Hand-over after the visit. The buyer is a specialist maker of handling equipment, sold through dealers. They need a motorized linear slide for pick-and-place stations: a level, enclosed body with a powered carriage on top. Volume is 500 a year. Dealers will later want strokes up to 2 m, and want to stock one set of end parts for all of them.

**Work.** Load 50 kg, centre of mass 100 mm above the carriage. Usable stroke 170 mm, top speed 2 m/s, repeatability 0.1 mm. Hardest cycle: 150 mm out and back every 3 s, two shifts. The cabinets already hold 750 W, 220 V servo drives and take two 24 V end-of-travel signals.

**Fit.** The axis bolts to a beam 400 mm long, with M5 screws in two rows 45 mm apart. Its ends may overhang and hang 10 mm below the beam's top. The body is 85 mm wide to suit existing covers, and at most 700 mm long; side fittings may stand out. A lift-off guard stands 75 mm from one side of the body, a lift-out parts tray 25 mm from the other. Past one end is a bay 180 mm long, which also reaches 160 mm sideways behind the tray. The carriage top may be 115 mm above the beam. The load plate has eight M6 screws, 50 and 86 mm either side of the middle, in rows 67 mm apart, and a 5 mm pin at the middle of each row.

**Life.** Indoors, cardboard dust, IP40. Greasing without opening the body; wearing parts changed on the beam. Mass at most 18 kg.

**Money.** Works cost €1,400 with motor.

The buyer has saws, presses, CNC lathes and mills, grinding, a laser and press brake, and assembly benches. Suppliers do castings, mouldings, extrusions, springs, plating and gears.

## Design

The hard load case is 50 kg thrown back and forth, not 50 kg standing still. Over 150 mm at 10 m/s² a move takes 0.25 s, so two moves every 3 s leave plenty of rest. I allow 1.6 kg for the carriage and 6 kg for the rotating parts, which makes 57.6 kg and 576 N. Averaged over the cycle as heat, that is 576 × √(0.49/3) = 233 N.

A ball screw is the first alternative. At 3,000 rpm a 40 mm lead gives 2 m/s with no gearbox. But a 20 mm screw long enough for a 2 m stroke would whirl at some 500 rpm, and the dealers want one set of ends for every stroke. A toothed belt only needs cutting longer, so I take the belt.

A pulley of 25 teeth at 8 mm pitch moves the carriage 200 mm a turn. Straight on the motor, 2.39 N m at 31.8 mm radius gives only 75 N. A 5:1 planetary gearbox brings 3,000 rpm down to 600, which is exactly 2 m/s. At 90 % efficiency it gives 338 N rated and 1,012 N peak. I ask for 8 arcmin of play, which is 0.07 mm at the belt; 15 arcmin would be 0.14 mm and use up the repeatability.

## Getting the drive into the bay

Gearbox and motor together are 237 mm long. Straight out of the pulley they hit the guard or the tray, and in line with the body they overrun the 180 mm bay. So I fold them back. A flat housing on the guard side carries a second belt to a gearbox that lies across the body's end, with the motor pointing behind the tray. The housing is 8 + 10 + 50 = 68 mm thick.

The gearbox is 90 mm square and the drive pulley sits 46 mm from the block's end, so centres below 91 mm would collide. I use 120 mm, which suits an endless 55-tooth belt at 1:1. The plate that carries the gearbox slides 3 mm either way on a tongue of the spacer. The tongue holds the weight while a jack screw tensions the belt.

This overhangs the drive shaft. At 500 N a strand the side belt pulls 1,000 N, 51.5 mm outside the far bearing. The main belt pulls the other way with up to 2.65 kN. The worst bending is 65 N m under the main pulley, or 83 MPa in 20 mm of C45. Fatigue at the collar's sharp corners has yet to be worked out. All three driving pulleys are one part, clamped by keyless bushes good for 150 N m against 32 N m. They need no keyways, and one pulley serves three places.

## Inside 85 by 82 mm

The body is a 6063 extrusion, 474 mm long: 170 mm of saddle, 274 mm between buffers and two 15 mm buffers. The 170 mm of stroke asked for would need less, but there 50 kg would get no faster than 1.73 m/s. Reaching 2 m/s and stopping takes 57.6 × 2² / 1,012 = 0.228 m. One die covers every stroke, and closed hollows could not be milled. Two M5 slots underneath match the beam.

One size 20 rail sits at 27 mm height, with two low blocks 126 mm apart. Two such rails side by side would need 84 mm for their blocks alone, and the whole body is 85 mm wide. The belt returns through a 30 × 13.5 mm tunnel under the rail, and that keeps the carriage top at 103 mm. At full acceleration the load tips with 880 N × 128 mm. With its share of the weight the front block then carries about 1.3 kN, against a dynamic rating of about 10 kN.

The main belt is polyurethane with steel cords, 25 mm wide, tensioned to 900 N a strand. Near the drive end the short strand takes about nine tenths of the thrust, so it reaches some 1,830 N. Each of the ten clamped teeth then bears 73 N per cm of width, against about 75 allowed. In the other direction that strand just goes slack at peak thrust. So the drive's peak thrust must be capped, but 2 m/s between the sensors takes 57.6 × 2² / 0.259 = 890 N. The teeth's thin margin needs a test.

The end blocks are milled from sawn 6061. Castings would need patterns and then the same boring, which 500 a year won't repay. Cast iron would also add nearly 4 kg and break the mass limit. In the idler block two M6 screws draw the idler's pin along a slot, over 10 mm of travel.

Saddle, belt clamps and table are milled 6061 too. The shaft and pin are turned and ground C45. The flag and strip clamps are laser-cut and bent, so they need no tools.

## Keeping dust out under a moving carriage

The carriage has to reach through a 43 mm slot. Bellows would eat stroke at both ends. Instead a 50 × 0.15 mm magnetic stainless strip lies on the slot and passes through the table, rising 8 mm over two acetal pads. At 40 mm radius it bends to 200,000 × 0.15 / 80 = 375 MPa, which hardened strip stands once; its fatigue limit at every pass has to come from the supplier. Two sprung felt wipers lay it back on magnetic strips.

Each guide block has its own nipple and drilled way, one from either side of the table.

Two slot-type optical sensors open their 24 V circuits when the table's flag trips them. Their leads lie in the body's side slot behind rubber clips and leave under the drive block. No cable moves. The motor has a power and an encoder lead with keyed plugs. A level axis needs no brake.

## Building and servicing it

Rail, blocks and saddle go in first. The open belt is pushed through the tunnel and laid round the pulleys, and the end blocks slide over them. The main pulley's bush goes in through the near bearing's 40 mm bore. The belt ends are clamped, tensioned and tracked in plain view; then come table, strip, wipers and cover, then the drive, and last the sensors and flag. With the table off, a new belt is spliced to the old one at the clamps and drawn through with both end blocks in place. The side belt is reached by lifting the guard and taking off the housing's cover.

## Against the note

- Load 50 kg: met on thrust and guide load; belt teeth to be tested, shaft fatigue to be worked out. The saddle sits 35 mm off the table's middle, so the front block carries 78 % of a centred load.
- Stroke: met, 259 mm between the sensors' trip points against 170 mm.
- Speed 2 m/s: open with 50 kg. It takes 228 mm at full peak thrust, more once that is capped, and the trip points are 259 mm apart. A move of 170 mm peaks at 1.73 m/s with 50 kg. With 30 kg, reaching 2 m/s and stopping takes about 150 mm.
- Cycle: met, 233 N against 338 N.
- Repeatability: to be tested. Gearbox play leaves 0.03 mm, and the grooves are 0.2 mm wider than the belt teeth, so stops may need approaching from one side.
- Cabinet drive and signals: met, 750 W at 220 V, two 24 V sensors.
- Beam and load plate: met. The drive hangs 3 mm below the beam's top, and its housing ends short of the beam.
- Body: met, 85 mm wide and 694 of 700 mm long.
- Room: met. 68 of 75 mm on the guard side, about 17 of 25 mm at the tray with the leads, 133 mm past the end or 160 of 180 mm with the loose leads and plugs, 144 of 160 mm behind the tray.
- Height: met, 103 of 115 mm.
- Mass: open. The estimate is about 16.5 kg against 18, and the suppliers must confirm the 5.3 kg of motor and gearbox.
- IP40: to be tested.
- Greasing and wearing parts: met, with the tray out for one nipple, and the guard lifted for the other and for the side belt.
- Strokes to 2 m: the layout allows them with the same ends; to be tested.
- Cost: not costed; quotes and machining times must be set against €1,400. The single extrusion die, milled end blocks, shared pulley and laser-cut sheet parts serve it.

One danger and one belt fault remain open. The buffers stop a stalled drive or a run at 400 mm/s, not one at full speed, so the software limits always leave the braking distance. They can't help when the drive fails or a belt tears, and someone could be hurt, so the fitting instructions must demand an enclosure that keeps people out of the load's path, stops the drive when guard or tray is lifted away, and holds a load torn loose, for 57.6 × 2² / 2 = 115 J. The force of such a blow on end blocks and load has to be worked out. The side belt's slack strand falls to about zero at peak torque; more tension would load the overhung shaft further, so the cap on thrust must serve here too, and a test must show that the belt doesn't jump a tooth there. The enclosure belongs to the station, the buyer has yet to confirm it, and the model below doesn't show it.

design.py (build123d, millimetres) builds the pieces and their assembly, and ends with product, the parts list, where each made piece names the folder of its shop programs. Its other words: bodies: what moves as one, the first standing still; joins: how the copies of a body hold; joints: a tree, each at 0 in the pose drawn; flexible: thin and springy; stops: copies that meet at the end of a range; couples: gears, screws, belts and cables; springs: their two ends; cables: drawn only; order: each copy with the way it comes from, and how far; show: about six seconds of the product at work; stands: false if it is held, hung or bolted down; mounted: what a wall, door or bench holds; bends: pressed aside as the other moves; in_place: wound, tied or threaded where it sits; carries: the load of its use; yearly: how many are made in a year; spec: the ratings, loads, sizes and flows of such a product; drives: what moves each axis; tools: tool points with their payload; unit: two parts of one bought reducer or screw; tolerances: datums, sizes and fits that matter, by piece. Part 1 of 2:

FILE: design.py
"""Belt-driven linear module, 85 wide, with a geared servo motor folded back beside the drive end."""
from functools import cache
from math import acos, cos, degrees, pi, radians, sin, sqrt, tan

from build123d import *

# X runs along the stroke from the drive block's outer end; heights are above the profile's underside.

# ---- Body
BODY_W, BODY_H = 85, 82
SIDE_Y = BODY_W / 2
DRIVE_L, PROFILE_L, IDLER_L = 100, 474, 120
PROFILE_X = DRIVE_L + PROFILE_L / 2
IDLER_FACE_X = DRIVE_L + PROFILE_L
END_X = IDLER_FACE_X + IDLER_L
AXIS_Z, DRIVE_X = 43, 46
LEAD_IN, FIT = 0.5, 0.04  # chamfer at bores and spigots; play of a spigot in its bore

# ---- Screws
PITCH = {3: 0.5, 4: 0.7, 5: 0.8, 6: 1, 10: 1.5}
CLEAR = {3: 3.4, 4: 4.5, 5: 5.5, 6: 6.6}
CBORE = {3: 6, 4: 7.5, 5: 9.5, 6: 11}
CAP_D = {3: 5.5, 4: 7, 5: 8.5, 6: 10, 10: 16}
KEY = {3: 2.5, 4: 3, 5: 4, 6: 5}
CSK = 2.24  # head of ISO 10642, in diameters
POINT = tan(radians(59))
DOWEL_D, DOWEL_L, DOWEL_DEPTH, DOWEL_PILOT, DOWEL_TIGHT, DOWEL_EASY, DOWEL_SLOT = 4, 12, 6.5, 3.9, 3.98, 4.03, 5  # ISO 2338

# ---- Belts and pulleys, 8M
BELT_PITCH, BELT_W, TEETH = 8, 25, 25
BELT_CORD, BELT_BACK, TOOTH_H, TOOTH_R = 0.686, 2.2, 3.4, 2.5  # cord line over the land, land to back, tooth
PITCH_R = TEETH * BELT_PITCH / 2 / pi
PULLEY_R = PITCH_R - BELT_CORD
NOTCH_R, NOTCH_DEEP, NOTCH_LIP_R = 2.6, 3.6, 0.7  # HTD 8M groove
MAIN_CENTRES, SIDE_CENTRES = 72 * BELT_PITCH, 15 * BELT_PITCH
IDLER_X, MOTOR_X = DRIVE_X + MAIN_CENTRES, DRIVE_X - SIDE_CENTRES
PULLEY_W = 27
FLANGE_D, FLANGE_BORE, FLANGE_T, FLANGE_PCD, FLANGE_SCREWS, FLANGE_TAP = 68, 38.5, 1.52, 49, 3, 5.5
SHAFT_D, COLLAR_D, NOSE_D = 20, 26, 17
JOURNAL_R, NOSE_R, SEAT_R, PULLEY_BORE = (SHAFT_D + 0.008) / 2, (NOSE_D + 0.006) / 2, (SHAFT_D - 0.01) / 2, SHAFT_D + 0.1  # k5, k5, h7, and a bore that passes over them
BUSH_D, BUSH_L, BUSH_ROOM, BUSH_PCD, BUSH_SCREWS, BUSH_M, BUSH_SLIT = 38, 21, 22, 29, 4, 5, 1  # keyless locking bush 20 x 38
SLEEVE_D, SLEEVE_L = 25, 16
BEARING_D, NEAR_BEARING_D, BEARING_W, RELIEF_D, END_PLAY = 42, 40, 12, 35, 0.2  # 6004-2RS, and 6203-2RS on the drive shaft's nose
IDLER_SEAT_D = BEARING_D - 0.02  # N7 for the turning outer rings
NEAR_BEARING_Y, FAR_BEARING_Y = -35, 27
BALL_D, BALL_PCD = 6.75, 29  # of the 6203
WAVE_D, WAVE_BORE, WAVE_T, WAVE_ROOM, WAVE_FREE, WAVES = 39, 33, 0.4, 2, 3.5, 3  # preload spring of the 6203

# ---- Profile
TOP_CHAMFER, FOOT_CHAMFER, MOUTH = 2, 1.5, 0.7
BIG_SLOT = (5.5, 2.5, 10, 6.5)  # T-slot for M5 square nuts: opening, lip, width, depth
SMALL_SLOT = (3.4, 1.7, 6.5, 4.2)  # T-slot for M3 square nuts
BIG_SLOT_Z, SMALL_SLOT_ZS = 18, (54, 63.5)
FOOT_SLOT_Y = 22.5
FLUTE_ZS, FLUTE_Y, FLUTE_W, FLUTE_DEEP = (7.5, 69.5, 73, 76.5), 36, 1.2, 0.5
OPENING_Y, LIP_Z, FLOOR_Z = 21.5, 77.5, 26
WALL = [(27, LIP_Z), (30, 74.5), (30, 71), (35.5, 68), (35.5, 49), (39, 46), (39, 30), (35, FLOOR_Z)]  # inside of a wall
RETURN_W, RETURN_Z = 30, (4, 17.5)  # hollow for the belt's return run
VOID_Y, VOID_Z, VOID_R = (18, 25), (10, 22.5), 2
RAIL_Z, SEAT_Y, SHOULDER_H, SEAT_STOCK = 27, 14, 2.5, 0.5
MAGNET_L, MAGNET_W, MAGNET_T, MAGNET_Y, MAGNET_PLAY = PROFILE_L - 2, 3, 1.5, 24.5, 0.2
TIES = [(s * y, z) for y, z in ((35, 75), (30, 12)) for s in (-1, 1)]  # screws of the end blocks
TIE_CBORE = 10
TIE_GRIP, TIE_L, TIE_TAP = 42, 55, 14.5
END_DOWELS = [(s * 31, 20.5) for s in (-1, 1)]

# ---- Guide, size 20
RAIL_OVER = 7  # it runs on into both end blocks, and carries the blocks while the buffers give
RAIL_W, RAIL_H, RAIL_L, RAIL_PITCH, RAIL_HOLES = 20, 15.5, PROFILE_L + 2 * RAIL_OVER, 60, 8
RAIL_CBORE, RACE_Z, RACE_R, RAIL_PLAY = 8.5, 10.5, 2.5, 0.03
RAIL_XS = [(k - (RAIL_HOLES - 1) / 2) * RAIL_PITCH for k in range(RAIL_HOLES)]
BLOCK_W, BLOCK_H, BLOCK_L, BLOCK_STEEL, BLOCK_GAP, BLOCK_HOLES, BLOCK_TAP = 42, 28, 69, 48, 6, 32, 7
PORT_X, PORT_RING, PORT_ROOM = 28, (4.5, 1.5), 1.2  # a block's top grease port: place, O-ring and its depth

# ---- End blocks
REBATE_W, REBATE_H, ENTRY_L = 4, 1, 11
POCKET_W, POCKET_H, POCKET_DEEP, POCKET_R = 44, 72, 90, 8.5
BUFFER_D, BUFFER_L, BUFFER_STUD, BUFFER_TAP, BUFFER_Y, BUFFER_Z = 10, 15, 8, 9.5, 26.5, 60
COVER_L, COVER_H, COVER_T, COVER_R = 82, 56, 2, 4
COVER_HOLES = [(s * 34, t * 21) for s in (-1, 1) for t in (-1, 1)]
COVER_TAP, PLATE_TAP, COVER_RELIEF_D = 7.5, 12.5, 32
TENSION_Y, LOCK_X = 33.5, 10
TENSION_SEAT, TENSION_L, TENSION_TRAVEL = 13, 70, 5
SPARE_HOLES, SPARE_TAP = [(37, AXIS_Z + s * 15) for s in (-1, 1)], 8
PIN_END_D, PIN_FLATS, PIN_SHOULDER, PIN_REACH, PIN_PLAY = 14, 10, 17, 39.5, 0.15
PIN_FLAT_FROM, PIN_SLOT_Y = 27, 40
PIN_LAND_D, PIN_GUIDE_FROM, PIN_RUN_OUT = 16, 21, 3.5  # its guide flats
PIN_SLOT_DEEP = IDLER_X - IDLER_FACE_X + PIN_LAND_D / 2 + TENSION_TRAVEL

# ---- Side stage
SIDE_H, SPACER_T, PLATE_T, HOOD_T, SIDE_R = 90, 8, 10, 50, 2
SIDE_L, SIDE_X = SIDE_CENTRES + SIDE_H, DRIVE_X - SIDE_CENTRES / 2
PLATE_Y = SIDE_Y + SPACER_T
HOOD_Y = PLATE_Y + PLATE_T
TONGUE_X, TONGUE_L, TONGUE_W, TONGUE_T, TONGUE_R = 3, 54, 32, 9.5, 6.5  # the side plate slides on it
SHAFT_WAY, SLIDE, JACK_TAP = SLEEVE_D + 1, 3, 14.5
SPACER_SCREWS, SPACER_GRIP, SPACER_TAP = [(s * 20, -s * 21.5) for s in (-1, 1)], 3.5, 8
HOOD_WALL, HOOD_BOSS_R, HOOD_SEAT, HOOD_TAP = 3, 5, 5.5, 6.6
HOOD_HOLES = [(s * 80, t * 40) for s in (-1, 1) for t in (-1, 1)]
SIDE_BELT_Y = FAR_BEARING_Y + BEARING_W + 2 * SLEEVE_L + PULLEY_W / 2
SHAFT_END_Y = SIDE_BELT_Y + PULLEY_W / 2
WASHER_T = 1.6  # ISO 7089 M6

# ---- Gearbox and motor: 80 pilot, 100 bolt circle
PILOT_D, PILOT_L, BOLT_PCD = 80, 3, 100
BOLTS = [(s * BOLT_PCD / 2 * cos(pi / 4), t * BOLT_PCD / 2 * sin(pi / 4)) for s in (-1, 1) for t in (-1, 1)]
GEAR_W, GEAR_FLANGE_T, GEAR_FLUTED_L, GEAR_BODY_L, GEAR_BODY_D, GEAR_CORNER_D = 90, 14, 55, 95, 104, 116
GEAR_FLUTE = [(25, 45), (27.5, 42), (27.5, 33)]  # half of a corner's relief
ADAPTER_W, ADAPTER_T, ADAPTER_CORNER_D = 92, 25, 118
BASE = ADAPTER_W / 2 - AXIS_Z  # the drive hangs this far below the profile: the axis is bolted down by its profile, with the drive block past the bed's edge
SEAM_W, SEAM_DEEP = 2, 1.5  # between the gearbox and its adapter
ACCESS_M, ACCESS_Z, ACCESS_FROM, ACCESS_PLUG_L = 10, 15, 16, 10
RATIO, RING_D, INPUT_D, INPUT_L, SUN_D, OUTPUT_D = 5, 70, 42, 30, 17, 35
MOTOR_Y = PLATE_Y - GEAR_BODY_L - ADAPTER_T
MOTOR_W, MOTOR_FLANGE_T, MOTOR_BODY_L, MOTOR_FLAT, MOTOR_NOTCH_R, MOTOR_CORNER_R, MOTOR_EDGE = 86, 10, 97, 54, 5, 7, 1.5
CAP_W, CAP_L, CAP_FLAT, CAP_STEP, CAP_CHAMFER = 83, 20, 34, 9, 9
CAP_SCREWS = [(s * x, t * z) for x, z in ((22, 37.5), (37.5, 22)) for s in (-1, 1) for t in (-1, 1)]
MOTOR_SHAFT_D, MOTOR_SHAFT_L, ROTOR_D, ROTOR_L = 16, 32, 46, 50
CAP_BOSS, CAP_BOSS_Z = (4, 20, 38), 5
POWER_LEAD, ENCODER_LEAD, OUTLET = (62, -19), (86, -2), (16, 18, 14)  # lead outlets: from the flange, above the axis; their size
MOTOR_TORQUE, MOTOR_PEAK, MOTOR_RPM, EFFICIENCY = 2.39, 7.16, 3000, 0.9

# ---- Carriage; places along X count from the table's middle
TABLE_X, TABLE_L, TABLE_W, TABLE_R, TABLE_Z, TABLE_TOP = 255, 216, 80, 3, 87, 103
LAND_L, LAND_Y, LAND_R = 200, 27.5, 5
MOUNT_XS, MOUNT_Y, MOUNT_TAP, MOUNT_PIN_D, MOUNT_PIN_DEEP = (-86, -50, 50, 86), 33.5, 9, 5, 5
LID_Z, LID_T, LID_PLAY = 100, 2.66, 0.25
TAB_XS, TAB_W, TAB_TO, TAB_R, TAB_SCREW_Y, TAB_TAP = (-31, -10, 31), 9.5, 36.5, 3.5, 31.5, 6.5
NECK_X, NECK_L, NECK_W, TUNNEL_W = -29, 94, 41, 26
LEG_Y = (NECK_W + TUNNEL_W) / 4
WING_Y, WING_W, WING_Z, WEB_Z, NOSE_Z = 1, 78, 82.8, 88, 89
CHANNEL_W, CHANNEL_R, WINDOW_L, END_WALL = 52, 3.5, 162, 4
SADDLE_X, SADDLE_L, SADDLE_W, SADDLE_T, SADDLE_R = -35, 170, 62, 11, 1
SADDLE_LIP, BLOCK_PLAY = 4, 1.5  # the far lip is the blocks' datum, the near one stands clear
SADDLE_Z = RAIL_Z + BLOCK_H
NECK_Z = SADDLE_Z + SADDLE_T
NECK_SCREWS = [(SADDLE_X + s * x, s * LEG_Y) for x in (-28, -17, 17, 36) for s in (-1, 1)]
NECK_DOWELS, NECK_SEAT_Z = [(SADDLE_X + s * 27, s * LEG_Y) for s in (-1, 1)], 84
BLOCK_XS = [SADDLE_X + s * (PORT_X - SADDLE_X) for s in (-1, 1)]  # the front block's port lies under the near nipple
BLOCK_SCREWS = [(x + s * BLOCK_HOLES / 2, t * BLOCK_HOLES / 2) for x in BLOCK_XS for s in (-1, 1) for t in (-1, 1)]
BLOCK_GRIP = 5.5

# Each guide block has a nipple and a drilled grease way of its own: the front one from the near side, the rear one from the far side
NIPPLE_Z, NIPPLE_TAP = 92, 7
FAR_NIPPLE_Z, FAR_GALLERY_Z = 87, 85.8
GREASE_WAYS = [(BLOCK_XS[0] + PORT_X, 1), (BLOCK_XS[1] - PORT_X, -1)]  # x, and the side that feeds it
GREASE_D, GALLERY_D, GALLERY_Z, GALLERY_END_Y, PLUG_L, PLUG_TAP = 3, 2.5, 85.25, 17.5, 3, 4
CROSS_M, CROSS_TAP, CROSS_DEEP, LEG_RING, LEG_ROOM = 5, 6, SADDLE_W / 2 + 1, (3.5, 1), 0.75  # the saddle's plugged cross holes; O-ring under a leg, and its depth

# The belt's ends butt in the middle of a toothed rib on the saddle, and each has a clamp of its own
GRIP_TEETH, SQUEEZE = 10, 0.3  # in each end; of the belt's back
GRIP_L = GRIP_TEETH * BELT_PITCH
GRIP_T = AXIS_Z + PULLEY_R - NECK_Z
GRIP_XS = [SADDLE_X - GRIP_L + (k + 0.5) * BELT_PITCH for k in range(-1, 2 * GRIP_TEETH + 1)]  # one more groove runs out through each end, for the first tooth beyond the clamp
GRIP_ROOF, GRIP_FOOT, GRIP_GAP, GRIP_WAY, GRIP_R, GRIP_SCREW_XS = 3, 10, 0.5, BELT_W + 0.6, 3.5, (5.5, 62)
GRIP_H = GRIP_T + BELT_BACK - SQUEEZE
GRIP_SCREWS = [(SADDLE_X + s * x, t * LEG_Y) for s in (-1, 1) for x in GRIP_SCREW_XS for t in (-1, 1)]
ARCH_L, BRIDGE_Z = 26, 79.7  # room for the clamps in the table's legs and between them
BELT_PHASE = (TABLE_X + GRIP_XS[0] - DRIVE_X) % BELT_PITCH
PULLEY_TURN = degrees(BELT_PHASE / PITCH_R)
STROKE = (DRIVE_L + BUFFER_L - (TABLE_X + SADDLE_X - SADDLE_L / 2), IDLER_FACE_X - BUFFER_L - (TABLE_X + SADDLE_X + SADDLE_L / 2))

# ---- Sealing strip and its guides
STRIP_W, STRIP_T, STRIP_LAP = 50, 0.15, 12
STRIP_SET = 4  # the strip's idler end is notched, and is drawn snug by up to this much either way before it is clamped
STRIP_TOP_Z, STRIP_R, TOUCH_X = 90, 40, 73  # the hump inside the table
STRIP_ANGLE = degrees(acos(1 - (STRIP_TOP_Z - BODY_H) / (2 * STRIP_R)))
CREST_X = TOUCH_X - 2 * STRIP_R * sin(radians(STRIP_ANGLE))
CLAMP_T, CLAMP_FLAT, CLAMP_LIP, CLAMP_ANGLE, CLAMP_BEND_R, CLAMP_X, CLAMP_Y, CLAMP_R = 1.21, 8.5, 3.5, 30, 1.5, 8, 17, 2
PAD_FROM, PAD_L, PAD_W, PAD_Z, PAD_PLAY, PAD_SCREW_X, PAD_SCREW_Y, PAD_GRIP = 31, 18, 22.5, 84.5, 0.5, 36, 5.5, 2.3
GUIDE_L, GUIDE_W, GUIDE_EARS, GUIDE_Z, GUIDE_TOP, GUIDE_R, GUIDE_SCREW_Y, GUIDE_TAP = 10, 51, 75, 83.5, 99.5, 1.5, 32, 6
WING_L = 2 * TOUCH_X - GUIDE_L - 1  # the wings skirt the lifted strip from one guide to the other
FELT_T, FELT_W, FELT_H, FELT_R, FELT_PLAY, FELT_WAY = 4, STRIP_W, 5, 1, 0.5, 54
BACKING_T, BACKING_W, BACKING_BEND_R, BACKING_PAD, WIPER_DROP, WIPER_LIFT = 0.61, 49, 0.8, 6.5, 1, 1.5
SPRING_D, SPRING_WIRE, SPRING_FREE, SPRING_COILS, SPRING_Y, SPRING_HOLE = 6.3, 0.5, 18, 8, 13, 7
FELT_Z = BODY_H + STRIP_T
BACKING_Z = FELT_Z + FELT_H
SPRING_Z = BACKING_Z + BACKING_T
SPRING_L, BACKING_H = LID_Z - SPRING_Z, LID_Z - WIPER_LIFT - BACKING_Z

# ---- Sensors and flag
SENSOR_XS, SENSOR_Z = (238, 509), SMALL_SLOT_ZS[0]
SENSOR_T, SENSOR_W, SENSOR_UP, SENSOR_DOWN, SENSOR_GAP, SENSOR_GAP_DEEP = 6.4, 13.4, 16, 6, 5, 9
EAR_L, EAR_H, EAR_T, EAR_HOLES = 26, 7, 2.5, 19
SOCKET_T, SOCKET_W, SOCKET_L = 5.8, 13, 19
BEAM_Y = SIDE_Y + SENSOR_W / 2
NUT_W, NUT_T = 5.5, 1.8
LEAD_D, LEAD_DEEP, LEAD_ZS, PLUG_X = 3, 4.9, (18.3, 15), 135  # the leads lie in the near side's large slot
CLIP_XS, CLIP_L, CLIP_BARB, CLIP_BARB_T = (125, 190, 280, 370, 459), 10, 0.4, 0.8
FLAG_T, FLAG_BEND_R, FLAG_L, FLAG_ARM, FLAG_TONGUE, FLAG_TAP = 1.21, 1.9, 52, 10, 12, 6
FLAG_TOP, FLAG_SCREW_Z, FLAG_SHELF_Z, FLAG_BAR_Z, FLAG_TIP_Z = 99, 94.5, 85, (73, 81), 63.5
FLAG_SCREW_X = (FLAG_L - FLAG_ARM) / 2

UP, DOWN, RIGHT, LEFT, FAR, NEAR = (0, 0, 1), (0, 0, -1), (1, 0, 0), (-1, 0, 0), (0, 1, 0), (0, -1, 0)
HANGS, STANDS = (Align.CENTER, Align.CENTER, Align.MAX), (Align.CENTER, Align.CENTER, Align.MIN)
CUT = Mode.SUBTRACT
BOTH = (-1, 1)


# ---- Features

def facing(way, points):
    """Places on a face that looks along way."""
    return Locations(*[Location(Plane(p, z_dir=way)) for p in points])


def across(y):
    """A sketch plane with x along X and y along Z; it extrudes toward the viewer."""
    return Plane.XZ.offset(-y)


def bore(d, depth):
    Cylinder(d / 2, depth, align=HANGS, mode=CUT)


def drill(d, depth):
    bore(d, depth)
    with Locations((0, 0, -depth)):
        Cone(0, d / 2, d / 2 / POINT, align=HANGS, mode=CUT)


def tap_drill_depth(m, depth):
    return depth + 2.5 * PITCH[m]


def tap(m, depth):
    drill(m - PITCH[m], tap_drill_depth(m, depth))
    bore(m, depth)


def dowel_hole(d):
    drill(DOWEL_PILOT, DOWEL_DEPTH + 1)
    bore(d, DOWEL_DEPTH)


def dowel_seats(way, first, second):
    """A round seat for one dowel, and a slot for the other, along the axis on which they lie farthest apart."""
    with facing(way, [first]):
        dowel_hole(DOWEL_EASY)
    with BuildSketch(Plane(second, x_dir=FAR if way[0] else RIGHT, z_dir=way)) as slot:
        SlotOverall(DOWEL_SLOT, DOWEL_EASY)
    extrude(slot.sketch, -DOWEL_DEPTH, mode=CUT)


def lead_in(d, size=LEAD_IN):
    Cone(d / 2, d / 2 + size, size, align=HANGS, mode=CUT)


def countersink(m):
    lead_in(CLEAR[m], (CSK * m - CLEAR[m]) / 2)


def screw_head(m):
    """A socket head that belongs to a bought unit."""
    with BuildPart() as head:
        Cylinder(CAP_D[m] / 2, m, align=STANDS)
        with BuildSketch(Plane.XY.offset(m)):
            RegularPolygon(KEY[m] / 2, 6, major_radius=False)
        extrude(amount=-m / 2, mode=CUT)
    return head.part


def turned(points):
    """Revolves an outline of (radius, z) about Z."""
    with BuildSketch(Plane.XZ) as outline:
        Polygon(*points, align=None)
    revolve(outline.sketch, Axis.Z)


def spigot(d, y, length, way):
    """A round spigot on the face at y, with a lead-in at its tip."""
    with facing(way, [(0, y, 0)]):
        Cylinder(d / 2, length - LEAD_IN, align=STANDS)
        with Locations((0, 0, length - LEAD_IN)):
            Cone(d / 2, d / 2 - LEAD_IN, LEAD_IN, align=STANDS)


# ---- Profile and end blocks

def t_slot(size):
    """Corners of a T-slot as (along the face, depth)."""
    opening, lip, width, depth = size
    half = [(opening / 2 + MOUTH, 0), (opening / 2, MOUTH), (opening / 2, lip), (width / 2, lip), (width / 2, depth)]
    return [(-a, d) for a, d in half] + half[::-1]


def profile_section(stock=0.0):
    """The extruded section in Y and Z; stock stands on the rail's seat and shoulder."""
    flute = [(-FLUTE_W / 2, 0), (0, FLUTE_DEEP), (FLUTE_W / 2, 0)]
    marks = sorted([(BIG_SLOT_Z, t_slot(BIG_SLOT)), *((z, t_slot(SMALL_SLOT)) for z in SMALL_SLOT_ZS), *((z, flute) for z in FLUTE_ZS)])
    groove, sunk = (MAGNET_W + MAGNET_PLAY) / 2, BODY_H - MAGNET_T
    half = [*((FOOT_SLOT_Y + a, d) for a, d in t_slot(BIG_SLOT)), (SIDE_Y - FOOT_CHAMFER, 0), (SIDE_Y, FOOT_CHAMFER),
            *((SIDE_Y - d, z + a) for z, mark in marks for a, d in mark),
            (SIDE_Y, BODY_H - TOP_CHAMFER), (SIDE_Y - TOP_CHAMFER, BODY_H), *((FLUTE_Y - a, BODY_H - d) for a, d in flute),
            (MAGNET_Y + groove, BODY_H), (MAGNET_Y + groove, sunk), (MAGNET_Y - groove, sunk), (MAGNET_Y - groove, BODY_H),
            (OPENING_Y, BODY_H), (OPENING_Y, LIP_Z), *WALL, (SEAT_Y, FLOOR_Z)]
    seat = [(SEAT_Y, RAIL_Z + SHOULDER_H), (RAIL_W / 2 - stock, RAIL_Z + SHOULDER_H), (RAIL_W / 2 - stock, RAIL_Z + stock), (-RAIL_W / 2, RAIL_Z + stock), (-RAIL_W / 2, FLOOR_Z)]
    with BuildSketch() as section:
        Polygon(*half, *seat, *((-y, z) for y, z in half[-2::-1]), align=None)
        with Locations((0, sum(RETURN_Z) / 2)):
            RectangleRounded(RETURN_W, RETURN_Z[1] - RETURN_Z[0], VOID_R, mode=CUT)
        with Locations(*[(s * sum(VOID_Y) / 2, sum(VOID_Z) / 2) for s in BOTH]):
            RectangleRounded(VOID_Y[1] - VOID_Y[0], VOID_Z[1] - VOID_Z[0], VOID_R, mode=CUT)
    return section.sketch


def make_profile():
    with BuildPart() as profile:
        extrude(Plane.YZ * profile_section(), PROFILE_L / 2, dir=RIGHT, both=True)
        with facing(UP, [(x, 0, RAIL_Z) for x in RAIL_XS]):
            bore(5, RAIL_Z - RETURN_Z[1])
        for s in BOTH:
            with facing((s, 0, 0), [(s * PROFILE_L / 2, y, z) for y, z in TIES]):
                tap(5, TIE_TAP)
            with facing((s, 0, 0), [(s * PROFILE_L / 2, y, z) for y, z in END_DOWELS]):
                dowel_hole(DOWEL_TIGHT)
    return profile.part


NUT_ENTRIES = [(BIG_SLOT_Z, *BIG_SLOT[2:]), *((z, *SMALL_SLOT[2:]) for z in SMALL_SLOT_ZS)]


def end_block(length):
    """What both blocks share. The face at x = 0 meets the profile."""
    Box(length, BODY_W, BODY_H, align=(Align.MIN, Align.CENTER, Align.MIN))
    with Locations(*[(length / 2, s * SIDE_Y, BODY_H) for s in BOTH]):
        Box(length, 2 * REBATE_W, 2 * REBATE_H, mode=CUT)
    with BuildSketch(Plane.YZ) as pocket:
        with Locations((0, AXIS_Z)):
            RectangleRounded(POCKET_W, POCKET_H, POCKET_R)
    extrude(pocket.sketch, POCKET_DEEP, mode=CUT)
    for z, width, depth in NUT_ENTRIES:
        for s in BOTH:
            with BuildSketch(across(s * SIDE_Y)) as entry:
                with Locations((0, z)):
                    SlotOverall(2 * ENTRY_L, width)
            extrude(entry.sketch, depth, both=True, mode=CUT)
    with BuildSketch() as entries:  # for the nuts that hold the axis down
        with Locations(*[(0, s * FOOT_SLOT_Y) for s in BOTH]):
            SlotOverall(2 * ENTRY_L, BIG_SLOT[2])
    extrude(entries.sketch, BIG_SLOT[3], mode=CUT)
    with facing(RIGHT, [(length, y, z) for y, z in TIES]):
        bore(CLEAR[5], length)
        bore(TIE_CBORE, length - TIE_GRIP)
    dowel_seats(LEFT, *[(0, y, z) for y, z in END_DOWELS])
    with facing(LEFT, [(0, s * BUFFER_Y, BUFFER_Z) for s in BOTH]):
        tap(4, BUFFER_TAP)
    with facing(UP, [(CLAMP_X, s * CLAMP_Y, BODY_H) for s in BOTH]):
        bore(3, POCKET_R)


def make_drive_block():
    """It stands turned half round, so its +Y side faces the viewer."""
    axis_x = DRIVE_L - DRIVE_X
    with BuildPart() as block:
        end_block(DRIVE_L)
        for way, d, m, depth in ((FAR, NEAR_BEARING_D, 4, COVER_TAP), (NEAR, BEARING_D, 6, PLATE_TAP)):
            with facing(way, [(axis_x, way[1] * SIDE_Y, AXIS_Z)]):
                bore(d, SIDE_Y)
                lead_in(d)
            with facing(way, [(axis_x + x, way[1] * SIDE_Y, AXIS_Z + z) for x, z in COVER_HOLES]):
                tap(m, depth)
        with facing(NEAR, [(axis_x - x, -SIDE_Y, AXIS_Z + z) for x, z in SPACER_SCREWS]):
            tap(4, SPACER_TAP)
    return block.part


def make_idler_block():
    with BuildPart() as block:
        end_block(IDLER_L)
        with BuildSketch(Plane.YZ) as slot:
            with Locations((0, AXIS_Z)):
                SlotOverall(2 * PIN_SLOT_Y, PIN_END_D + PIN_PLAY)
        extrude(slot.sketch, PIN_SLOT_DEEP, mode=CUT)
        with facing(RIGHT, [(IDLER_L, s * TENSION_Y, AXIS_Z) for s in BOTH]):
            bore(CLEAR[6], IDLER_L - PIN_SLOT_DEEP)
            bore(CBORE[6], TENSION_SEAT)
        for s in BOTH:
            with facing((0, s, 0), [(IDLER_L - LOCK_X, s * SIDE_Y, AXIS_Z)]):
                bore(3, SIDE_Y - TENSION_Y)
        with facing(RIGHT, [(IDLER_L, y, z) for y, z in SPARE_HOLES]):
            tap(4, SPARE_TAP)
    return block.part


# A wave spring on the cover's spigot presses both bearings and the shaft against the spacer's spigot, and takes up the lengths between them
COVER_SPIGOT = SIDE_Y + NEAR_BEARING_Y - WAVE_ROOM
SPACER_SPIGOT = SIDE_Y - FAR_BEARING_Y - BEARING_W


def make_bearing_cover():
    with BuildPart() as cover:
        with BuildSketch(across(0)):
            RectangleRounded(COVER_L, COVER_H, COVER_R)
            with Locations(*COVER_HOLES):
                Circle(CLEAR[4] / 2, mode=CUT)
        extrude(amount=COVER_T)
        spigot(NEAR_BEARING_D - FIT, 0, COVER_SPIGOT, FAR)
        with facing(FAR, [(0, COVER_SPIGOT, 0)]):
            bore(COVER_RELIEF_D, COVER_SPIGOT)
    return cover.part


# ---- Side stage

def make_side_spacer():
    with BuildPart() as spacer:
        with BuildSketch(across(SPACER_T)):
            RectangleRounded(COVER_L, COVER_H, COVER_R)
            with Locations(*COVER_HOLES):
                Circle(CLEAR[6] / 2, mode=CUT)
        extrude(amount=SPACER_T)
        spigot(BEARING_D - FIT, 0, SPACER_SPIGOT, NEAR)
        with BuildSketch(across(SPACER_T + TONGUE_T)):
            with Locations((TONGUE_X, 0)):
                RectangleRounded(TONGUE_L, TONGUE_W - 2 * FIT, TONGUE_R)
        extrude(amount=TONGUE_T)
        chamfer(spacer.edges().group_by(Axis.Y)[-1], LEAD_IN)
        with facing(NEAR, [(0, -SPACER_SPIGOT, 0)]):
            bore(RELIEF_D, SPACER_SPIGOT)
            bore(SHAFT_WAY, SPACER_SPIGOT + SPACER_T + TONGUE_T)
        with facing(FAR, [(x, SPACER_T, z) for x, z in SPACER_SCREWS]):
            bore(CLEAR[4], SPACER_T)
            bore(CBORE[4], SPACER_T - SPACER_GRIP)
        with facing(RIGHT, [(TONGUE_X + TONGUE_L / 2, SPACER_T + PLATE_T / 2, 0)]):
            bore(5 - PITCH[5], TONGUE_L / 2)
            bore(5, JACK_TAP)
    return spacer.part


JACK_WALL = SIDE_H / 2 - TONGUE_X - TONGUE_L / 2 - SLIDE


def make_side_plate():
    """It carries the gearbox. A jack screw through its end draws it along the spacer's tongue to tension the side belt."""
    half = SIDE_CENTRES / 2
    with BuildPart() as plate:
        with BuildSketch(across(PLATE_T)):
            RectangleRounded(SIDE_L, SIDE_H, SIDE_R)
            with Locations((half + TONGUE_X, 0)):
                RectangleRounded(TONGUE_L + 2 * SLIDE, TONGUE_W, TONGUE_R, mode=CUT)
            with Locations(*[(half + x, z) for x, z in COVER_HOLES]):
                SlotCenterToCenter(2 * SLIDE, CLEAR[6], mode=CUT)
        extrude(amount=PLATE_T)
        with facing(RIGHT, [(SIDE_L / 2, PLATE_T / 2, 0)]):
            bore(CLEAR[5], JACK_WALL)
        with facing(NEAR, [(-half, 0, 0)]):
            bore(PILOT_D, PLATE_T)
            lead_in(PILOT_D)
        with facing(NEAR, [(x - half, 0, z) for x, z in BOLTS]):
            bore(CLEAR[6], PLATE_T)
        with facing(FAR, [(x, PLATE_T, z) for x, z in HOOD_HOLES]):
            bore(4 - PITCH[4], tap_drill_depth(4, HOOD_TAP))
            bore(4, HOOD_TAP)
    return plate.part


def hood_room():
    with BuildSketch() as room:
        Rectangle(SIDE_L - 2 * HOOD_WALL, SIDE_H - 2 * HOOD_WALL)
        with Locations(*HOOD_HOLES):
            Circle(HOOD_BOSS_R, mode=CUT)
        fillet([v for v in room.vertices() if abs(abs(v.Y) - SIDE_H / 2 + HOOD_WALL) < 1e-6], POCKET_R)
    return room.sketch


def make_side_cover():
    with BuildPart() as hood:
        with BuildSketch(across(HOOD_T)):
            RectangleRounded(SIDE_L, SIDE_H, SIDE_R)
        extrude(amount=HOOD_T)
        extrude(across(0) * hood_room(), HOOD_T - HOOD_WALL, dir=FAR, mode=CUT)
        with facing(FAR, [(x, HOOD_T, z) for x, z in HOOD_HOLES]):
            bore(CLEAR[4], HOOD_T)
            bore(CBORE[4], HOOD_SEAT)
    return hood.part


# ---- Pulleys and shafts

def toothed_disc():
    """The section of a pulley, with a groove on +X."""
    with BuildSketch() as disc:
        Circle(PULLEY_R)
        with PolarLocations(PULLEY_R, TEETH):
            SlotOverall(2 * NOTCH_DEEP, 2 * NOTCH_R, mode=CUT)
        fillet([v for v in disc.vertices() if abs(Vector(v).length - PULLEY_R) < 1e-6], NOTCH_LIP_R)
    return disc.sketch


FLANGE_HOLES = [(FLANGE_PCD / 2 * cos(a), FLANGE_PCD / 2 * sin(a)) for a in ((2 * k + 1) * pi / FLANGE_SCREWS for k in range(FLANGE_SCREWS))]


def pulley_rim():
    extrude(toothed_disc(), PULLEY_W / 2, both=True)
    for s in BOTH:
        with facing((0, 0, s), [(x, y, s * PULLEY_W / 2) for x, y in FLANGE_HOLES]):
            tap(3, FLANGE_TAP)


def make_pulley():
    """A locking bush in its +Z face clamps it on its shaft, right under the teeth; its other face stops on a collar or sleeve."""
    with BuildPart() as pulley:
        pulley_rim()
        for way, d, depth in ((UP, BUSH_D, BUSH_ROOM), (DOWN, PULLEY_BORE, PULLEY_W)):
            with facing(way, [(0, 0, way[2] * PULLEY_W / 2)]):
                bore(d, depth)
                lead_in(d)
    return pulley.part


def make_pulley_sleeve():
    """One stands on the gearbox's shoulder and two on the drive shaft's far bearing; they set both side pulleys in line."""
    with BuildPart() as sleeve:
        Cylinder(SLEEVE_D / 2, SLEEVE_L, align=STANDS)
        for way, z in ((UP, SLEEVE_L), (DOWN, 0)):
            with facing(way, [(0, 0, z)]):
                bore(PULLEY_BORE, SLEEVE_L)
                lead_in(PULLEY_BORE)
    return sleeve.part


def make_idler_pulley():
    with BuildPart() as pulley:
        pulley_rim()
        for s in BOTH:
            with facing((0, 0, s), [(0, 0, s * PULLEY_W / 2)]):
                bore(IDLER_SEAT_D, PULLEY_W / 2)
                lead_in(IDLER_SEAT_D)
    return pulley.part


def make_pulley_flange():
    with BuildPart() as flange:
        with BuildSketch():
            Circle(FLANGE_D / 2)
            Circle(FLANGE_BORE / 2, mode=CUT)
            with Locations(*FLANGE_HOLES):
                Circle(CLEAR[3] / 2, mode=CUT)
        extrude(amount=FLANGE_T / 2, both=True)
    return flange.part


SHAFT_STEPS = [(NOSE_R, NEAR_BEARING_Y, NEAR_BEARING_Y + BEARING_W), (SEAT_R, NEAR_BEARING_Y + BEARING_W, PULLEY_W / 2), (COLLAR_D / 2, PULLEY_W / 2, FAR_BEARING_Y),
               (JOURNAL_R, FAR_BEARING_Y, FAR_BEARING_Y + BEARING_W), (SEAT_R, FAR_BEARING_Y + BEARING_W, SHAFT_END_Y)]  # radius, from, to
SHAFT_CHAMFER = 1


def make_drive_shaft():
    with BuildPart() as shaft:
        turned([(0, NEAR_BEARING_Y), *((r, z) for r, *span in SHAFT_STEPS for z in span), (0, SHAFT_END_Y)])
        ends = shaft.edges().filter_by(GeomType.CIRCLE).sort_by(Axis.Z)
        chamfer([ends[0], ends[-1]], SHAFT_CHAMFER)
    return shaft.part


PIN_COLLAR = PULLEY_W / 2 - BEARING_W - END_PLAY / 2
PIN_DOME_Z = PIN_REACH - PIN_END_D / 2


def make_idler_pin():
    """The flats of its two lands run in the block's slot, and keep its threads in line with the tension screws."""
    with BuildPart() as pin:
        Cylinder(SEAT_R, 2 * PIN_SHOULDER)
        chamfer(pin.edges().filter_by(GeomType.CIRCLE), SHAFT_CHAMFER)
        Cylinder(COLLAR_D / 2, 2 * PIN_COLLAR)
        Cylinder(PIN_LAND_D / 2, 2 * PIN_FLAT_FROM)
        with BuildSketch(Plane.XZ):
            with Locations(*[(t * (PIN_END_D / 2 + PIN_RUN_OUT), s * PIN_FLAT_FROM) for s in BOTH for t in BOTH]):
                SlotCenterToCenter(2 * (PIN_FLAT_FROM - PIN_GUIDE_FROM), 2 * PIN_RUN_OUT, rotation=90)
        extrude(amount=PIN_LAND_D / 2, both=True, mode=CUT)
        Cylinder(PIN_END_D / 2, 2 * PIN_DOME_Z)
        with Locations(*[(0, 0, s * PIN_DOME_Z) for s in BOTH]):
            Sphere(PIN_END_D / 2)
        with Locations(*[(0, t * PIN_FLATS, s * (PIN_FLAT_FROM + PIN_END_D / 2)) for s in BOTH for t in BOTH]):
            Box(PIN_END_D, PIN_FLATS, PIN_END_D, mode=CUT)
        with facing(FAR, [(0, PIN_FLATS / 2, s * TENSION_Y) for s in BOTH]):
            bore(6, PIN_FLATS)
    return pin.part


# ---- Carriage

def rib_section():
    """The side view of the saddle's toothed rib."""
    with BuildSketch() as rib:
        with Locations((SADDLE_X, 0)):
            Rectangle(SADDLE_L, GRIP_T, align=(Align.CENTER, Align.MIN))
        with Locations(*[(x, GRIP_T) for x in GRIP_XS]):
            SlotOverall(2 * NOTCH_DEEP, 2 * NOTCH_R, rotation=90, mode=CUT)
        fillet(rib.vertices().group_by(Axis.Y)[-1], NOTCH_LIP_R)
    return rib.sketch


def make_saddle():
    """Its origin lies under the table's middle, on the guide blocks."""
    with BuildPart() as saddle:
        with BuildSketch(Plane.XY.offset(-SADDLE_LIP)):
            with Locations((SADDLE_X, 0)):
                RectangleRounded(SADDLE_L, SADDLE_W, SADDLE_R)
        extrude(amount=SADDLE_LIP + SADDLE_T)
        extrude(Pos(0, 0, SADDLE_T) * (Plane.XZ * rib_section()), BELT_W / 2, both=True)
        with Locations((SADDLE_X, -BLOCK_PLAY / 2, 0)):
            Box(SADDLE_L, BLOCK_W + BLOCK_PLAY, SADDLE_LIP, align=HANGS, mode=CUT)
        with Locations(*[(x, y, SADDLE_T + GRIP_T) for x, y in BLOCK_SCREWS]):
            bore(CLEAR[5], SADDLE_T + GRIP_T)
            bore(CBORE[5], SADDLE_T + GRIP_T - BLOCK_GRIP)
        with Locations((0, 0, SADDLE_T)):
            with Locations(*NECK_SCREWS, *GRIP_SCREWS):
                bore(4, SADDLE_T)
            with Locations(*NECK_DOWELS):
                dowel_hole(DOWEL_TIGHT)
        # Grease comes down a leg through an O-ring, crosses to the middle inside the metal, and drops into its block's port
        for x, s in GREASE_WAYS:
            with facing((0, s, 0), [(x, s * SADDLE_W / 2, SADDLE_T / 2)]):
                drill(CROSS_M - PITCH[CROSS_M], CROSS_DEEP)
                bore(CROSS_M, CROSS_TAP)
            with Locations((x, s * LEG_Y, SADDLE_T)):
                drill(GREASE_D, SADDLE_T / 2)
                bore(LEG_RING[0] + 2 * LEG_RING[1], LEG_ROOM)
            with facing(DOWN, [(x, 0, 0)]):
                drill(GREASE_D, SADDLE_T / 2)
    return saddle.part


def clamp_outline():
    with BuildSketch() as outline:
        with Locations((GRIP_GAP, 0)):
            Rectangle(GRIP_L - GRIP_GAP, BELT_W, align=(Align.MIN, Align.CENTER))
        with Locations(*[(x, 0) for x in GRIP_SCREW_XS]):
            Rectangle(GRIP_FOOT, NECK_W)
        fillet([v for v in outline.vertices() if abs(abs(v.Y) - BELT_W / 2) < 1e-6 and GRIP_SCREW_XS[0] < v.X < GRIP_L - 1], GRIP_R)
    return outline.sketch


def make_belt_clamp():
    """It stands astride one belt end on four feet, and presses it into the saddle's teeth. Its origin lies under the butt."""
    with BuildPart() as clamp:
        extrude(Pos(0, 0, GRIP_H) * clamp_outline(), GRIP_ROOF, dir=UP)
        with Locations(*[(x, 0) for x in GRIP_SCREW_XS]):
            Box(GRIP_FOOT, NECK_W, GRIP_H, align=STANDS)
            Box(GRIP_FOOT, GRIP_WAY, GRIP_H, align=STANDS, mode=CUT)
        with Locations(*[(x, s * LEG_Y, GRIP_H + GRIP_ROOF) for x in GRIP_SCREW_XS for s in BOTH]):
            bore(CLEAR[4], GRIP_H + GRIP_ROOF)
    return clamp.part


def lands(play=0.0):
    """The table's two mounting faces, notched for the cover's tabs."""
    with BuildSketch() as faces:
        with Locations(*[(0, s * TABLE_W / 2) for s in BOTH]):
            RectangleRounded(LAND_L + 2 * play, TABLE_W - 2 * LAND_Y + 2 * play, LAND_R + play)
        with Locations(*[(x, 0) for x in TAB_XS]):
            RectangleRounded(TAB_W - 2 * play, 2 * (TAB_TO - play), TAB_R - play, mode=CUT)
        Rectangle(TABLE_L, TABLE_W, mode=Mode.INTERSECT)
    return faces.sketch


TAB_SCREWS = [(x, s * TAB_SCREW_Y) for x in TAB_XS for s in BOTH]
PAD_SCREWS = [(NECK_X + s * PAD_SCREW_X, t * PAD_SCREW_Y) for s in BOTH for t in BOTH]
GUIDE_SCREWS = [(NECK_X + s * TOUCH_X, t * GUIDE_SCREW_Y) for s in BOTH for t in BOTH]
WAY_FROM, WAY_TO = -TABLE_L / 2 - CHANNEL_R, NECK_X + WINDOW_L / 2
TABLE_POCKETS = [(WEB_Z, WAY_FROM, WAY_TO), (WING_Z, WAY_FROM, NECK_X - NECK_L / 2), (WING_Z, NECK_X + NECK_L / 2, WAY_TO),
                 (NOSE_Z, WAY_TO + END_WALL, TABLE_L / 2 - END_WALL)]  # floor, from, to
PAD_SEAT_L = PAD_L + 2 * CHANNEL_R
PAD_SEATS = [(NECK_X + s * (PAD_FROM + PAD_L / 2), 0) for s in BOTH]


def make_table():
    """Its origin is the middle of the mounting face. Its legs reach down through the profile's opening, astride the belt's clamps."""
    def level(z):
        return Plane.XY.offset(z - TABLE_TOP)

    with BuildPart() as table:
        with BuildSketch(level(TABLE_Z)):
            RectangleRounded(TABLE_L, TABLE_W, TABLE_R)
        extrude(amount=LID_Z - TABLE_Z)
        extrude(lands(), TABLE_TOP - LID_Z, dir=DOWN)
        for y, z, length, width in ((WING_Y, WING_Z, WING_L, WING_W), (0, NECK_Z, NECK_L, NECK_W)):
            with Locations((NECK_X, y, z - TABLE_TOP)):
                Box(length, width, TABLE_Z - z, align=STANDS)
        with Locations((NECK_X, 0, NECK_Z - TABLE_TOP)):
            Box(NECK_L, TUNNEL_W, BRIDGE_Z - NECK_Z, align=STANDS, mode=CUT)
        with Locations((SADDLE_X, 0, NECK_Z - TABLE_TOP)):
            Box(ARCH_L, NECK_W, WING_Z - NECK_Z, align=STANDS, mode=CUT)
        # The strip's way: up through one window, over the web, and down through the other
        for z, start, end in TABLE_POCKETS:
            with BuildSketch(level(z)):
                with Locations(((start + end) / 2, 0)):
                    RectangleRounded(end - start, CHANNEL_W, CHANNEL_R)
            extrude(amount=LID_Z - z, mode=CUT)
        with BuildSketch(level(PAD_Z)):
            with Locations(*PAD_SEATS):
                RectangleRounded(PAD_SEAT_L, PAD_W + PAD_PLAY, CHANNEL_R)
        extrude(amount=WEB_Z - PAD_Z, mode=CUT)
        with Locations(*PAD_SCREWS):
            bore(3, TABLE_TOP - BRIDGE_Z)
        with Locations(*[(x, s * MOUNT_Y) for x in MOUNT_XS for s in BOTH]):
            tap(6, MOUNT_TAP)
        with Locations(*[(0, s * MOUNT_Y) for s in BOTH]):
            bore(MOUNT_PIN_D, MOUNT_PIN_DEEP)
        with Locations(*NECK_SCREWS):
            bore(CLEAR[4], TABLE_TOP - NECK_Z)
            bore(CBORE[4], TABLE_TOP - NECK_SEAT_Z)
        for way, z, points, depth in ((UP, LID_Z, TAB_SCREWS, TAB_TAP), (DOWN, TABLE_Z, GUIDE_SCREWS, GUIDE_TAP)):
            with facing(way, [(x, y, z - TABLE_TOP) for x, y in points]):
                tap(3, depth)
        dowel_seats(DOWN, *[(x, y, NECK_Z - TABLE_TOP) for x, y in NECK_DOWELS])
        with facing(NEAR, [(s * FLAG_SCREW_X, -TABLE_W / 2, FLAG_SCREW_Z - TABLE_TOP) for s in BOTH]):
            tap(3, FLAG_TAP)
        # Grease ways from the nipples, under the strip and down the legs; the near one has two plugs
        (far_x, _), (near_x, _) = GREASE_WAYS
        with facing(NEAR, [(near_x, -TABLE_W / 2, NIPPLE_Z - TABLE_TOP)]):
            tap(6, NIPPLE_TAP)
        with Locations((near_x, -MOUNT_Y, 0)):
            drill(GALLERY_D, TABLE_TOP - GALLERY_Z)
            bore(3, TABLE_TOP - NIPPLE_Z)
        with facing(NEAR, [(near_x, WING_Y - WING_W / 2, GALLERY_Z - TABLE_TOP)]):
            drill(GALLERY_D, WING_W / 2 - WING_Y - GALLERY_END_Y)
            bore(3, PLUG_TAP)
        with facing(FAR, [(far_x, TABLE_W / 2, FAR_NIPPLE_Z - TABLE_TOP)]):
            bore(6 - PITCH[6], tap_drill_depth(6, NIPPLE_TAP))
            bore(6, NIPPLE_TAP)
        with facing(FAR, [(far_x, TABLE_W / 2, FAR_GALLERY_Z - TABLE_TOP)]):
            drill(GALLERY_D, TABLE_W / 2 - GALLERY_END_Y)
        with facing(DOWN, [(x, s * LEG_Y, NECK_Z - TABLE_TOP) for x, s in GREASE_WAYS]):
            drill(GREASE_D, GALLERY_Z - NECK_Z)
    return table.part


def lid_outline():
    with BuildSketch() as outline:
        RectangleRounded(TABLE_L, TABLE_W, TABLE_R)
        add(lands(LID_PLAY), mode=CUT)
    return outline.sketch


def make_table_cover():
    with BuildPart() as lid:
        extrude(lid_outline(), LID_T, dir=UP)
        with Locations(*[(x, y, LID_T) for x, y in TAB_SCREWS]):
            bore(CLEAR[3], LID_T)
            countersink(3)
    return lid.part


PAD_H = STRIP_TOP_Z - PAD_Z


def make_wear_pad():
    """Its origin lies between its screws; toward +X its top follows the strip's bend."""
    with BuildPart() as pad:
        with BuildSketch(Plane.XZ):
            with Locations((CREST_X - PAD_SCREW_X, PAD_H - STRIP_R)):
                Circle(STRIP_R)
                Rectangle(PAD_L, STRIP_R, align=(Align.MAX, Align.MIN))
            with Locations((PAD_FROM - PAD_SCREW_X, 0)):
                Rectangle(PAD_L, PAD_H, align=Align.MIN, mode=Mode.INTERSECT)
        extrude(amount=PAD_W / 2, both=True)
        with Locations(*[(0, s * PAD_SCREW_Y, PAD_H) for s in BOTH]):
            bore(CLEAR[3], PAD_H)
            bore(CBORE[3], PAD_H - PAD_GRIP)
    return pad.part


WIPER_LEDGE = BACKING_Z - WIPER_DROP - GUIDE_Z


def make_strip_guide():
    """The wiper and its springs drop in from above, after the strip. The floors of the two bores catch the backing, and the table's cover shuts them in."""
    with BuildPart() as guide:
        for width, top in ((GUIDE_EARS, TABLE_Z), (GUIDE_W, GUIDE_TOP)):
            with BuildSketch():
                RectangleRounded(GUIDE_L, width, GUIDE_R)
            extrude(amount=top - GUIDE_Z)
        with BuildSketch():
            SlotOverall(FELT_WAY, FELT_T + FELT_PLAY, rotation=90)
        extrude(amount=GUIDE_TOP - GUIDE_Z, mode=CUT)
        with Locations(*[(0, s * SPRING_Y, GUIDE_TOP - GUIDE_Z) for s in BOTH]):
            bore(SPRING_HOLE, GUIDE_TOP - GUIDE_Z - WIPER_LEDGE)
        with facing(DOWN, [(0, s * GUIDE_SCREW_Y, 0) for s in BOTH]):
            bore(CLEAR[3], TABLE_Z - GUIDE_Z)
            countersink(3)
    return guide.part


def make_wiper():
    """It is as wide as the strip, and lays its edges on the profile's lips and magnets."""
    with BuildPart() as felt:
        with BuildSketch():
            RectangleRounded(FELT_T, FELT_W, FELT_R)
        extrude(amount=FELT_H)
    return felt.part


def make_wiper_backing():
    """It spreads the springs' force over the felt. Its two round pads keep it in the guide; its raised ends are its grip and its upper stop."""
    with BuildPart() as backing:
        with BuildSketch(Plane.YZ):
            for inset, mode in ((0, Mode.ADD), (BACKING_T, CUT)):
                with Locations((0, inset)):
                    RectangleRounded(BACKING_W - 2 * inset, 2 * BACKING_H, BACKING_BEND_R + BACKING_T - inset, align=(Align.CENTER, Align.MIN), mode=mode)
            Rectangle(BACKING_W, 2 * BACKING_H, mode=Mode.INTERSECT)
        extrude(amount=FELT_T / 2, both=True)
        with Locations(*[(0, s * SPRING_Y) for s in BOTH]):
            Cylinder(BACKING_PAD / 2, BACKING_T, align=STANDS)
    return backing.part


def make_wiper_spring():
    with BuildPart() as spring:
        with BuildSketch():
            Circle(SPRING_D / 2)
            Circle(SPRING_D / 2 - SPRING_WIRE, mode=CUT)
        extrude(amount=SPRING_L)
    return spring.part


CLAMP_EDGE = STRIP_LAP - CLAMP_X


def make_strip_clamp():
    """Its origin lies between its screws; the raised lip looks toward -X."""
    bend_x = CLAMP_EDGE - CLAMP_FLAT
    with BuildPart() as clamp:
        with BuildSketch(Plane.XZ):
            with BuildLine():
                flat = Line((CLAMP_EDGE, 0), (bend_x, 0))
                bend = JernArc(flat @ 1, flat % 1, CLAMP_BEND_R + CLAMP_T, -CLAMP_ANGLE)
                PolarLine(bend @ 1, CLAMP_LIP, 180 - CLAMP_ANGLE)
                offset(amount=CLAMP_T, side=Side.RIGHT)
            make_face()
        extrude(amount=STRIP_W / 2, both=True)
        fillet(clamp.edges().filter_by(Axis.Z).group_by(Axis.X)[-1], CLAMP_R)
        with Locations(*[(0, s * CLAMP_Y, CLAMP_T) for s in BOTH]):
            bore(CLEAR[3], CLAMP_T)
    return clamp.part


FLAG_STEP = BEAM_Y - TABLE_W / 2 - FLAG_T / 2

def make_flag():
    """Its origin lies on the table's side, between its screws."""
    top, shelf, tip = (z - FLAG_SCREW_Z for z in (FLAG_TOP, FLAG_SHELF_Z, FLAG_TIP_Z))
    bar_low, bar_high = (z - FLAG_SCREW_Z for z in FLAG_BAR_Z)
    inner, outer = (0, shelf - FLAG_T), (-FLAG_STEP - FLAG_T, shelf)
    with BuildPart() as flag:
        with BuildSketch(Plane.YZ) as side:
            Polygon((0, top), (-FLAG_T, top), (-FLAG_T, shelf), outer, (outer[0], tip), (-FLAG_STEP, tip), (-FLAG_STEP, inner[1]), inner, align=None)
            for corner, r in ((inner, FLAG_BEND_R + FLAG_T), (outer, FLAG_BEND_R + FLAG_T), ((-FLAG_T, shelf), FLAG_BEND_R), ((-FLAG_STEP, inner[1]), FLAG_BEND_R)):
                fillet(side.vertices().sort_by_distance(corner)[0], r)
        extrude(amount=FLAG_L / 2, both=True)
        with BuildSketch(Plane.XZ):
            with Locations((0, bar_high)):
                Rectangle(FLAG_L - 2 * FLAG_ARM, top - bar_high, align=(Align.CENTER, Align.MIN))
            with Locations(*[(s * (FLAG_L + FLAG_TONGUE) / 4, tip) for s in BOTH]):
                Rectangle((FLAG_L - FLAG_TONGUE) / 2, bar_low - tip, align=(Align.CENTER, Align.MIN))
            with Locations(*[(s * FLAG_SCREW_X, 0) for s in BOTH]):
                Circle(CLEAR[3] / 2)
        extrude(amount=FLAG_STEP + FLAG_T, mode=CUT)
    return flag.part


# ---- Bought units

def rail_section(play=0.0):
    with BuildSketch() as section:
        Rectangle(RAIL_W + 2 * play, RAIL_H + play, align=(Align.CENTER, Align.MIN))
        with Locations(*[(s * RAIL_W / 2, RACE_Z) for s in BOTH]):
            Circle(RACE_R - play, mode=CUT)
    return Plane.YZ * section.sketch


def make_guide_rail():
    with BuildPart() as rail:
        extrude(rail_section(), RAIL_L / 2, both=True)
        chamfer([e for end in rail.faces().filter_by(Axis.X) for e in end.edges()], LEAD_IN)
        with Locations(*[(x, 0, RAIL_H) for x in RAIL_XS]):
            bore(6, RAIL_H)
            bore(CBORE[5], RAIL_CBORE)
    return rail.part


BLOCK_TAPS = [(s * BLOCK_HOLES / 2, t * BLOCK_HOLES / 2, BLOCK_H) for s in BOTH for t in BOTH]


def make_guide_block():
    with BuildPart() as block:
        with Locations((0, 0, BLOCK_GAP)):
            Box(BLOCK_STEEL, BLOCK_W, BLOCK_H - BLOCK_GAP, align=STANDS)
            Box(BLOCK_L, BLOCK_W - 1, BLOCK_H - BLOCK_GAP - 0.2, align=STANDS)
        extrude(rail_section(RAIL_PLAY), BLOCK_L, both=True, mode=CUT)
        with Locations(*BLOCK_TAPS):
            tap(5, BLOCK_TAP)
        with Locations(*[(s * PORT_X, 0, BLOCK_H) for s in BOTH]):
            drill(GREASE_D, 4)
            bore(PORT_RING[0] + 2 * PORT_RING[1], PORT_ROOM)
    return block.part


def make_belt(centres):
    """A closed 8M belt round two pulleys, the first at the origin and the second on +Y."""
    with BuildSketch() as tooth:
        with Locations((-TOOTH_H + TOOTH_R, 0)):
            Circle(TOOTH_R)
            Rectangle(TOOTH_H - TOOTH_R + BELT_BACK / 2, 2 * TOOTH_R, align=(Align.MIN, Align.CENTER))
    places = []
    for k in range(round(2 * centres / BELT_PITCH) + TEETH):
        run, wrap = k * BELT_PITCH + BELT_PHASE, pi * PITCH_R
        straights = min(run, centres) + min(max(run - centres - wrap, 0), centres)
        y = min(run, centres) - min(max(run - centres - wrap, 0), centres)
        places.append(Pos(0, y) * Rot(0, 0, degrees((run - straights) / PITCH_R)) * Pos(PULLEY_R, 0))
    with BuildPart() as belt:
        with BuildSketch():
            with Locations((0, centres / 2)):
                SlotCenterToCenter(centres, 2 * (PULLEY_R + BELT_BACK), rotation=90)
                SlotCenterToCenter(centres, 2 * PULLEY_R, rotation=90, mode=CUT)
            with Locations(*places):
                add(tooth.sketch)
        extrude(amount=BELT_W / 2, both=True)
    return belt.part


def make_sealing_strip():
    """Its origin lies under the middle of its hump."""
    middle = TABLE_X + NECK_X
    first, last = DRIVE_L - STRIP_LAP - middle, IDLER_FACE_X + STRIP_LAP - middle
    with BuildPart() as strip:
        with BuildSketch(Plane.XZ):
            with BuildLine():
                run = Line((first, 0), (-TOUCH_X, 0))
                for turn in (1, -1):
                    run = JernArc(run @ 1, run % 1, STRIP_R, turn * STRIP_ANGLE)
                run = PolarLine(run @ 1, 2 * CREST_X, 0)
                for turn in (-1, 1):
                    run = JernArc(run @ 1, run % 1, STRIP_R, turn * STRIP_ANGLE)
                PolarLine(run @ 1, last - TOUCH_X, 0)
                offset(amount=STRIP_T, side=Side.LEFT)
            make_face()
        extrude(amount=STRIP_W / 2, both=True)
        with BuildSketch():
            with Locations(*[(first + CLAMP_EDGE, s * CLAMP_Y) for s in BOTH]):
                Circle(CLEAR[3] / 2)
            with Locations(*[(last, s * CLAMP_Y) for s in BOTH]):
                SlotCenterToCenter(2 * (CLAMP_EDGE + STRIP_SET), CLEAR[3])
        extrude(amount=STRIP_T, mode=CUT)
    return strip.part


def make_magnet_strip():
    with BuildPart() as magnet:
        Box(MAGNET_L, MAGNET_W, MAGNET_T, align=HANGS)
    return magnet.part


GEAR_L = GEAR_BODY_L + ADAPTER_T
GEAR_ROOMS = [(OUTPUT_D, -PILOT_L, 40), (RING_D, 40, 68), (SUN_D, 68, 80), (INPUT_D + 10, 80, GEAR_L)]  # diameter, from, to behind the flange


def make_gearbox():
    """Its origin is the middle of the output flange, which looks along +Y."""
    with BuildPart() as gearbox:
        for start, length, width, corners in ((0, GEAR_FLANGE_T, GEAR_W, GEAR_CORNER_D), (0, GEAR_BODY_L, GEAR_W, GEAR_BODY_D), (GEAR_BODY_L, ADAPTER_T, ADAPTER_W, ADAPTER_CORNER_D)):
            with BuildSketch(across(-start)):
                Rectangle(width, width)
                Circle(corners / 2, mode=Mode.INTERSECT)
            extrude(amount=length)
        with BuildSketch(across(SEAM_W - GEAR_BODY_L)):
            Rectangle(GEAR_W, GEAR_W)
            Circle(GEAR_W / 2 - SEAM_DEEP, mode=CUT)
        extrude(amount=SEAM_W, mode=CUT)
        spigot(PILOT_D - FIT, 0, PILOT_L, FAR)
        with BuildSketch(across(-GEAR_FLANGE_T)):
            with PolarLocations(0, 4):
                Polygon(*GEAR_FLUTE, *((z, x) for x, z in GEAR_FLUTE[::-1]), (GEAR_W / 2, GEAR_W / 2), align=None)
        extrude(amount=GEAR_FLUTED_L - GEAR_FLANGE_T, mode=CUT)
        with facing(FAR, [(x, 0, z) for x, z in BOLTS]):
            bore(6, GEAR_FLANGE_T)
        for d, start, end in GEAR_ROOMS:
            with facing(FAR, [(0, -start, 0)]):
                bore(d, end - start)
        with facing(NEAR, [(0, -GEAR_L, 0)]):
            bore(PILOT_D, PILOT_L + 1)
        with facing(NEAR, [(x, -GEAR_L, z) for x, z in BOLTS]):
            tap(6, PLATE_TAP)
        with facing(RIGHT, [(ADAPTER_W / 2, ACCESS_FROM - GEAR_L, ACCESS_Z)]):
            bore(ACCESS_M, ADAPTER_W / 2)
    return gearbox.part


def make_gearbox_output():
    """Planet carrier and smooth shaft, along Z from the flange."""
    (_, _, front), (_, _, back) = GEAR_ROOMS[:2]
    tip = SHAFT_END_Y - PLATE_Y
    shoulder = tip - PULLEY_W - SLEEVE_L
    with BuildPart() as output:
        turned([(0, tip), (SEAT_R - SHAFT_CHAMFER, tip), (SEAT_R, tip - SHAFT_CHAMFER), (SEAT_R, shoulder), (OUTPUT_D / 2 - FIT, shoulder), (OUTPUT_D / 2 - FIT, -front - 0.1),
                (RING_D / 2 - 1, -front - 0.1), (RING_D / 2 - 1, 0.1 - back), (SUN_D / 2 + 0.5, 0.1 - back), (SUN_D / 2 + 0.5, -front - 6), (0, -front - 6)])
    return output.part


HUB_SEAT, HUB_SLIT = 6, 1.5
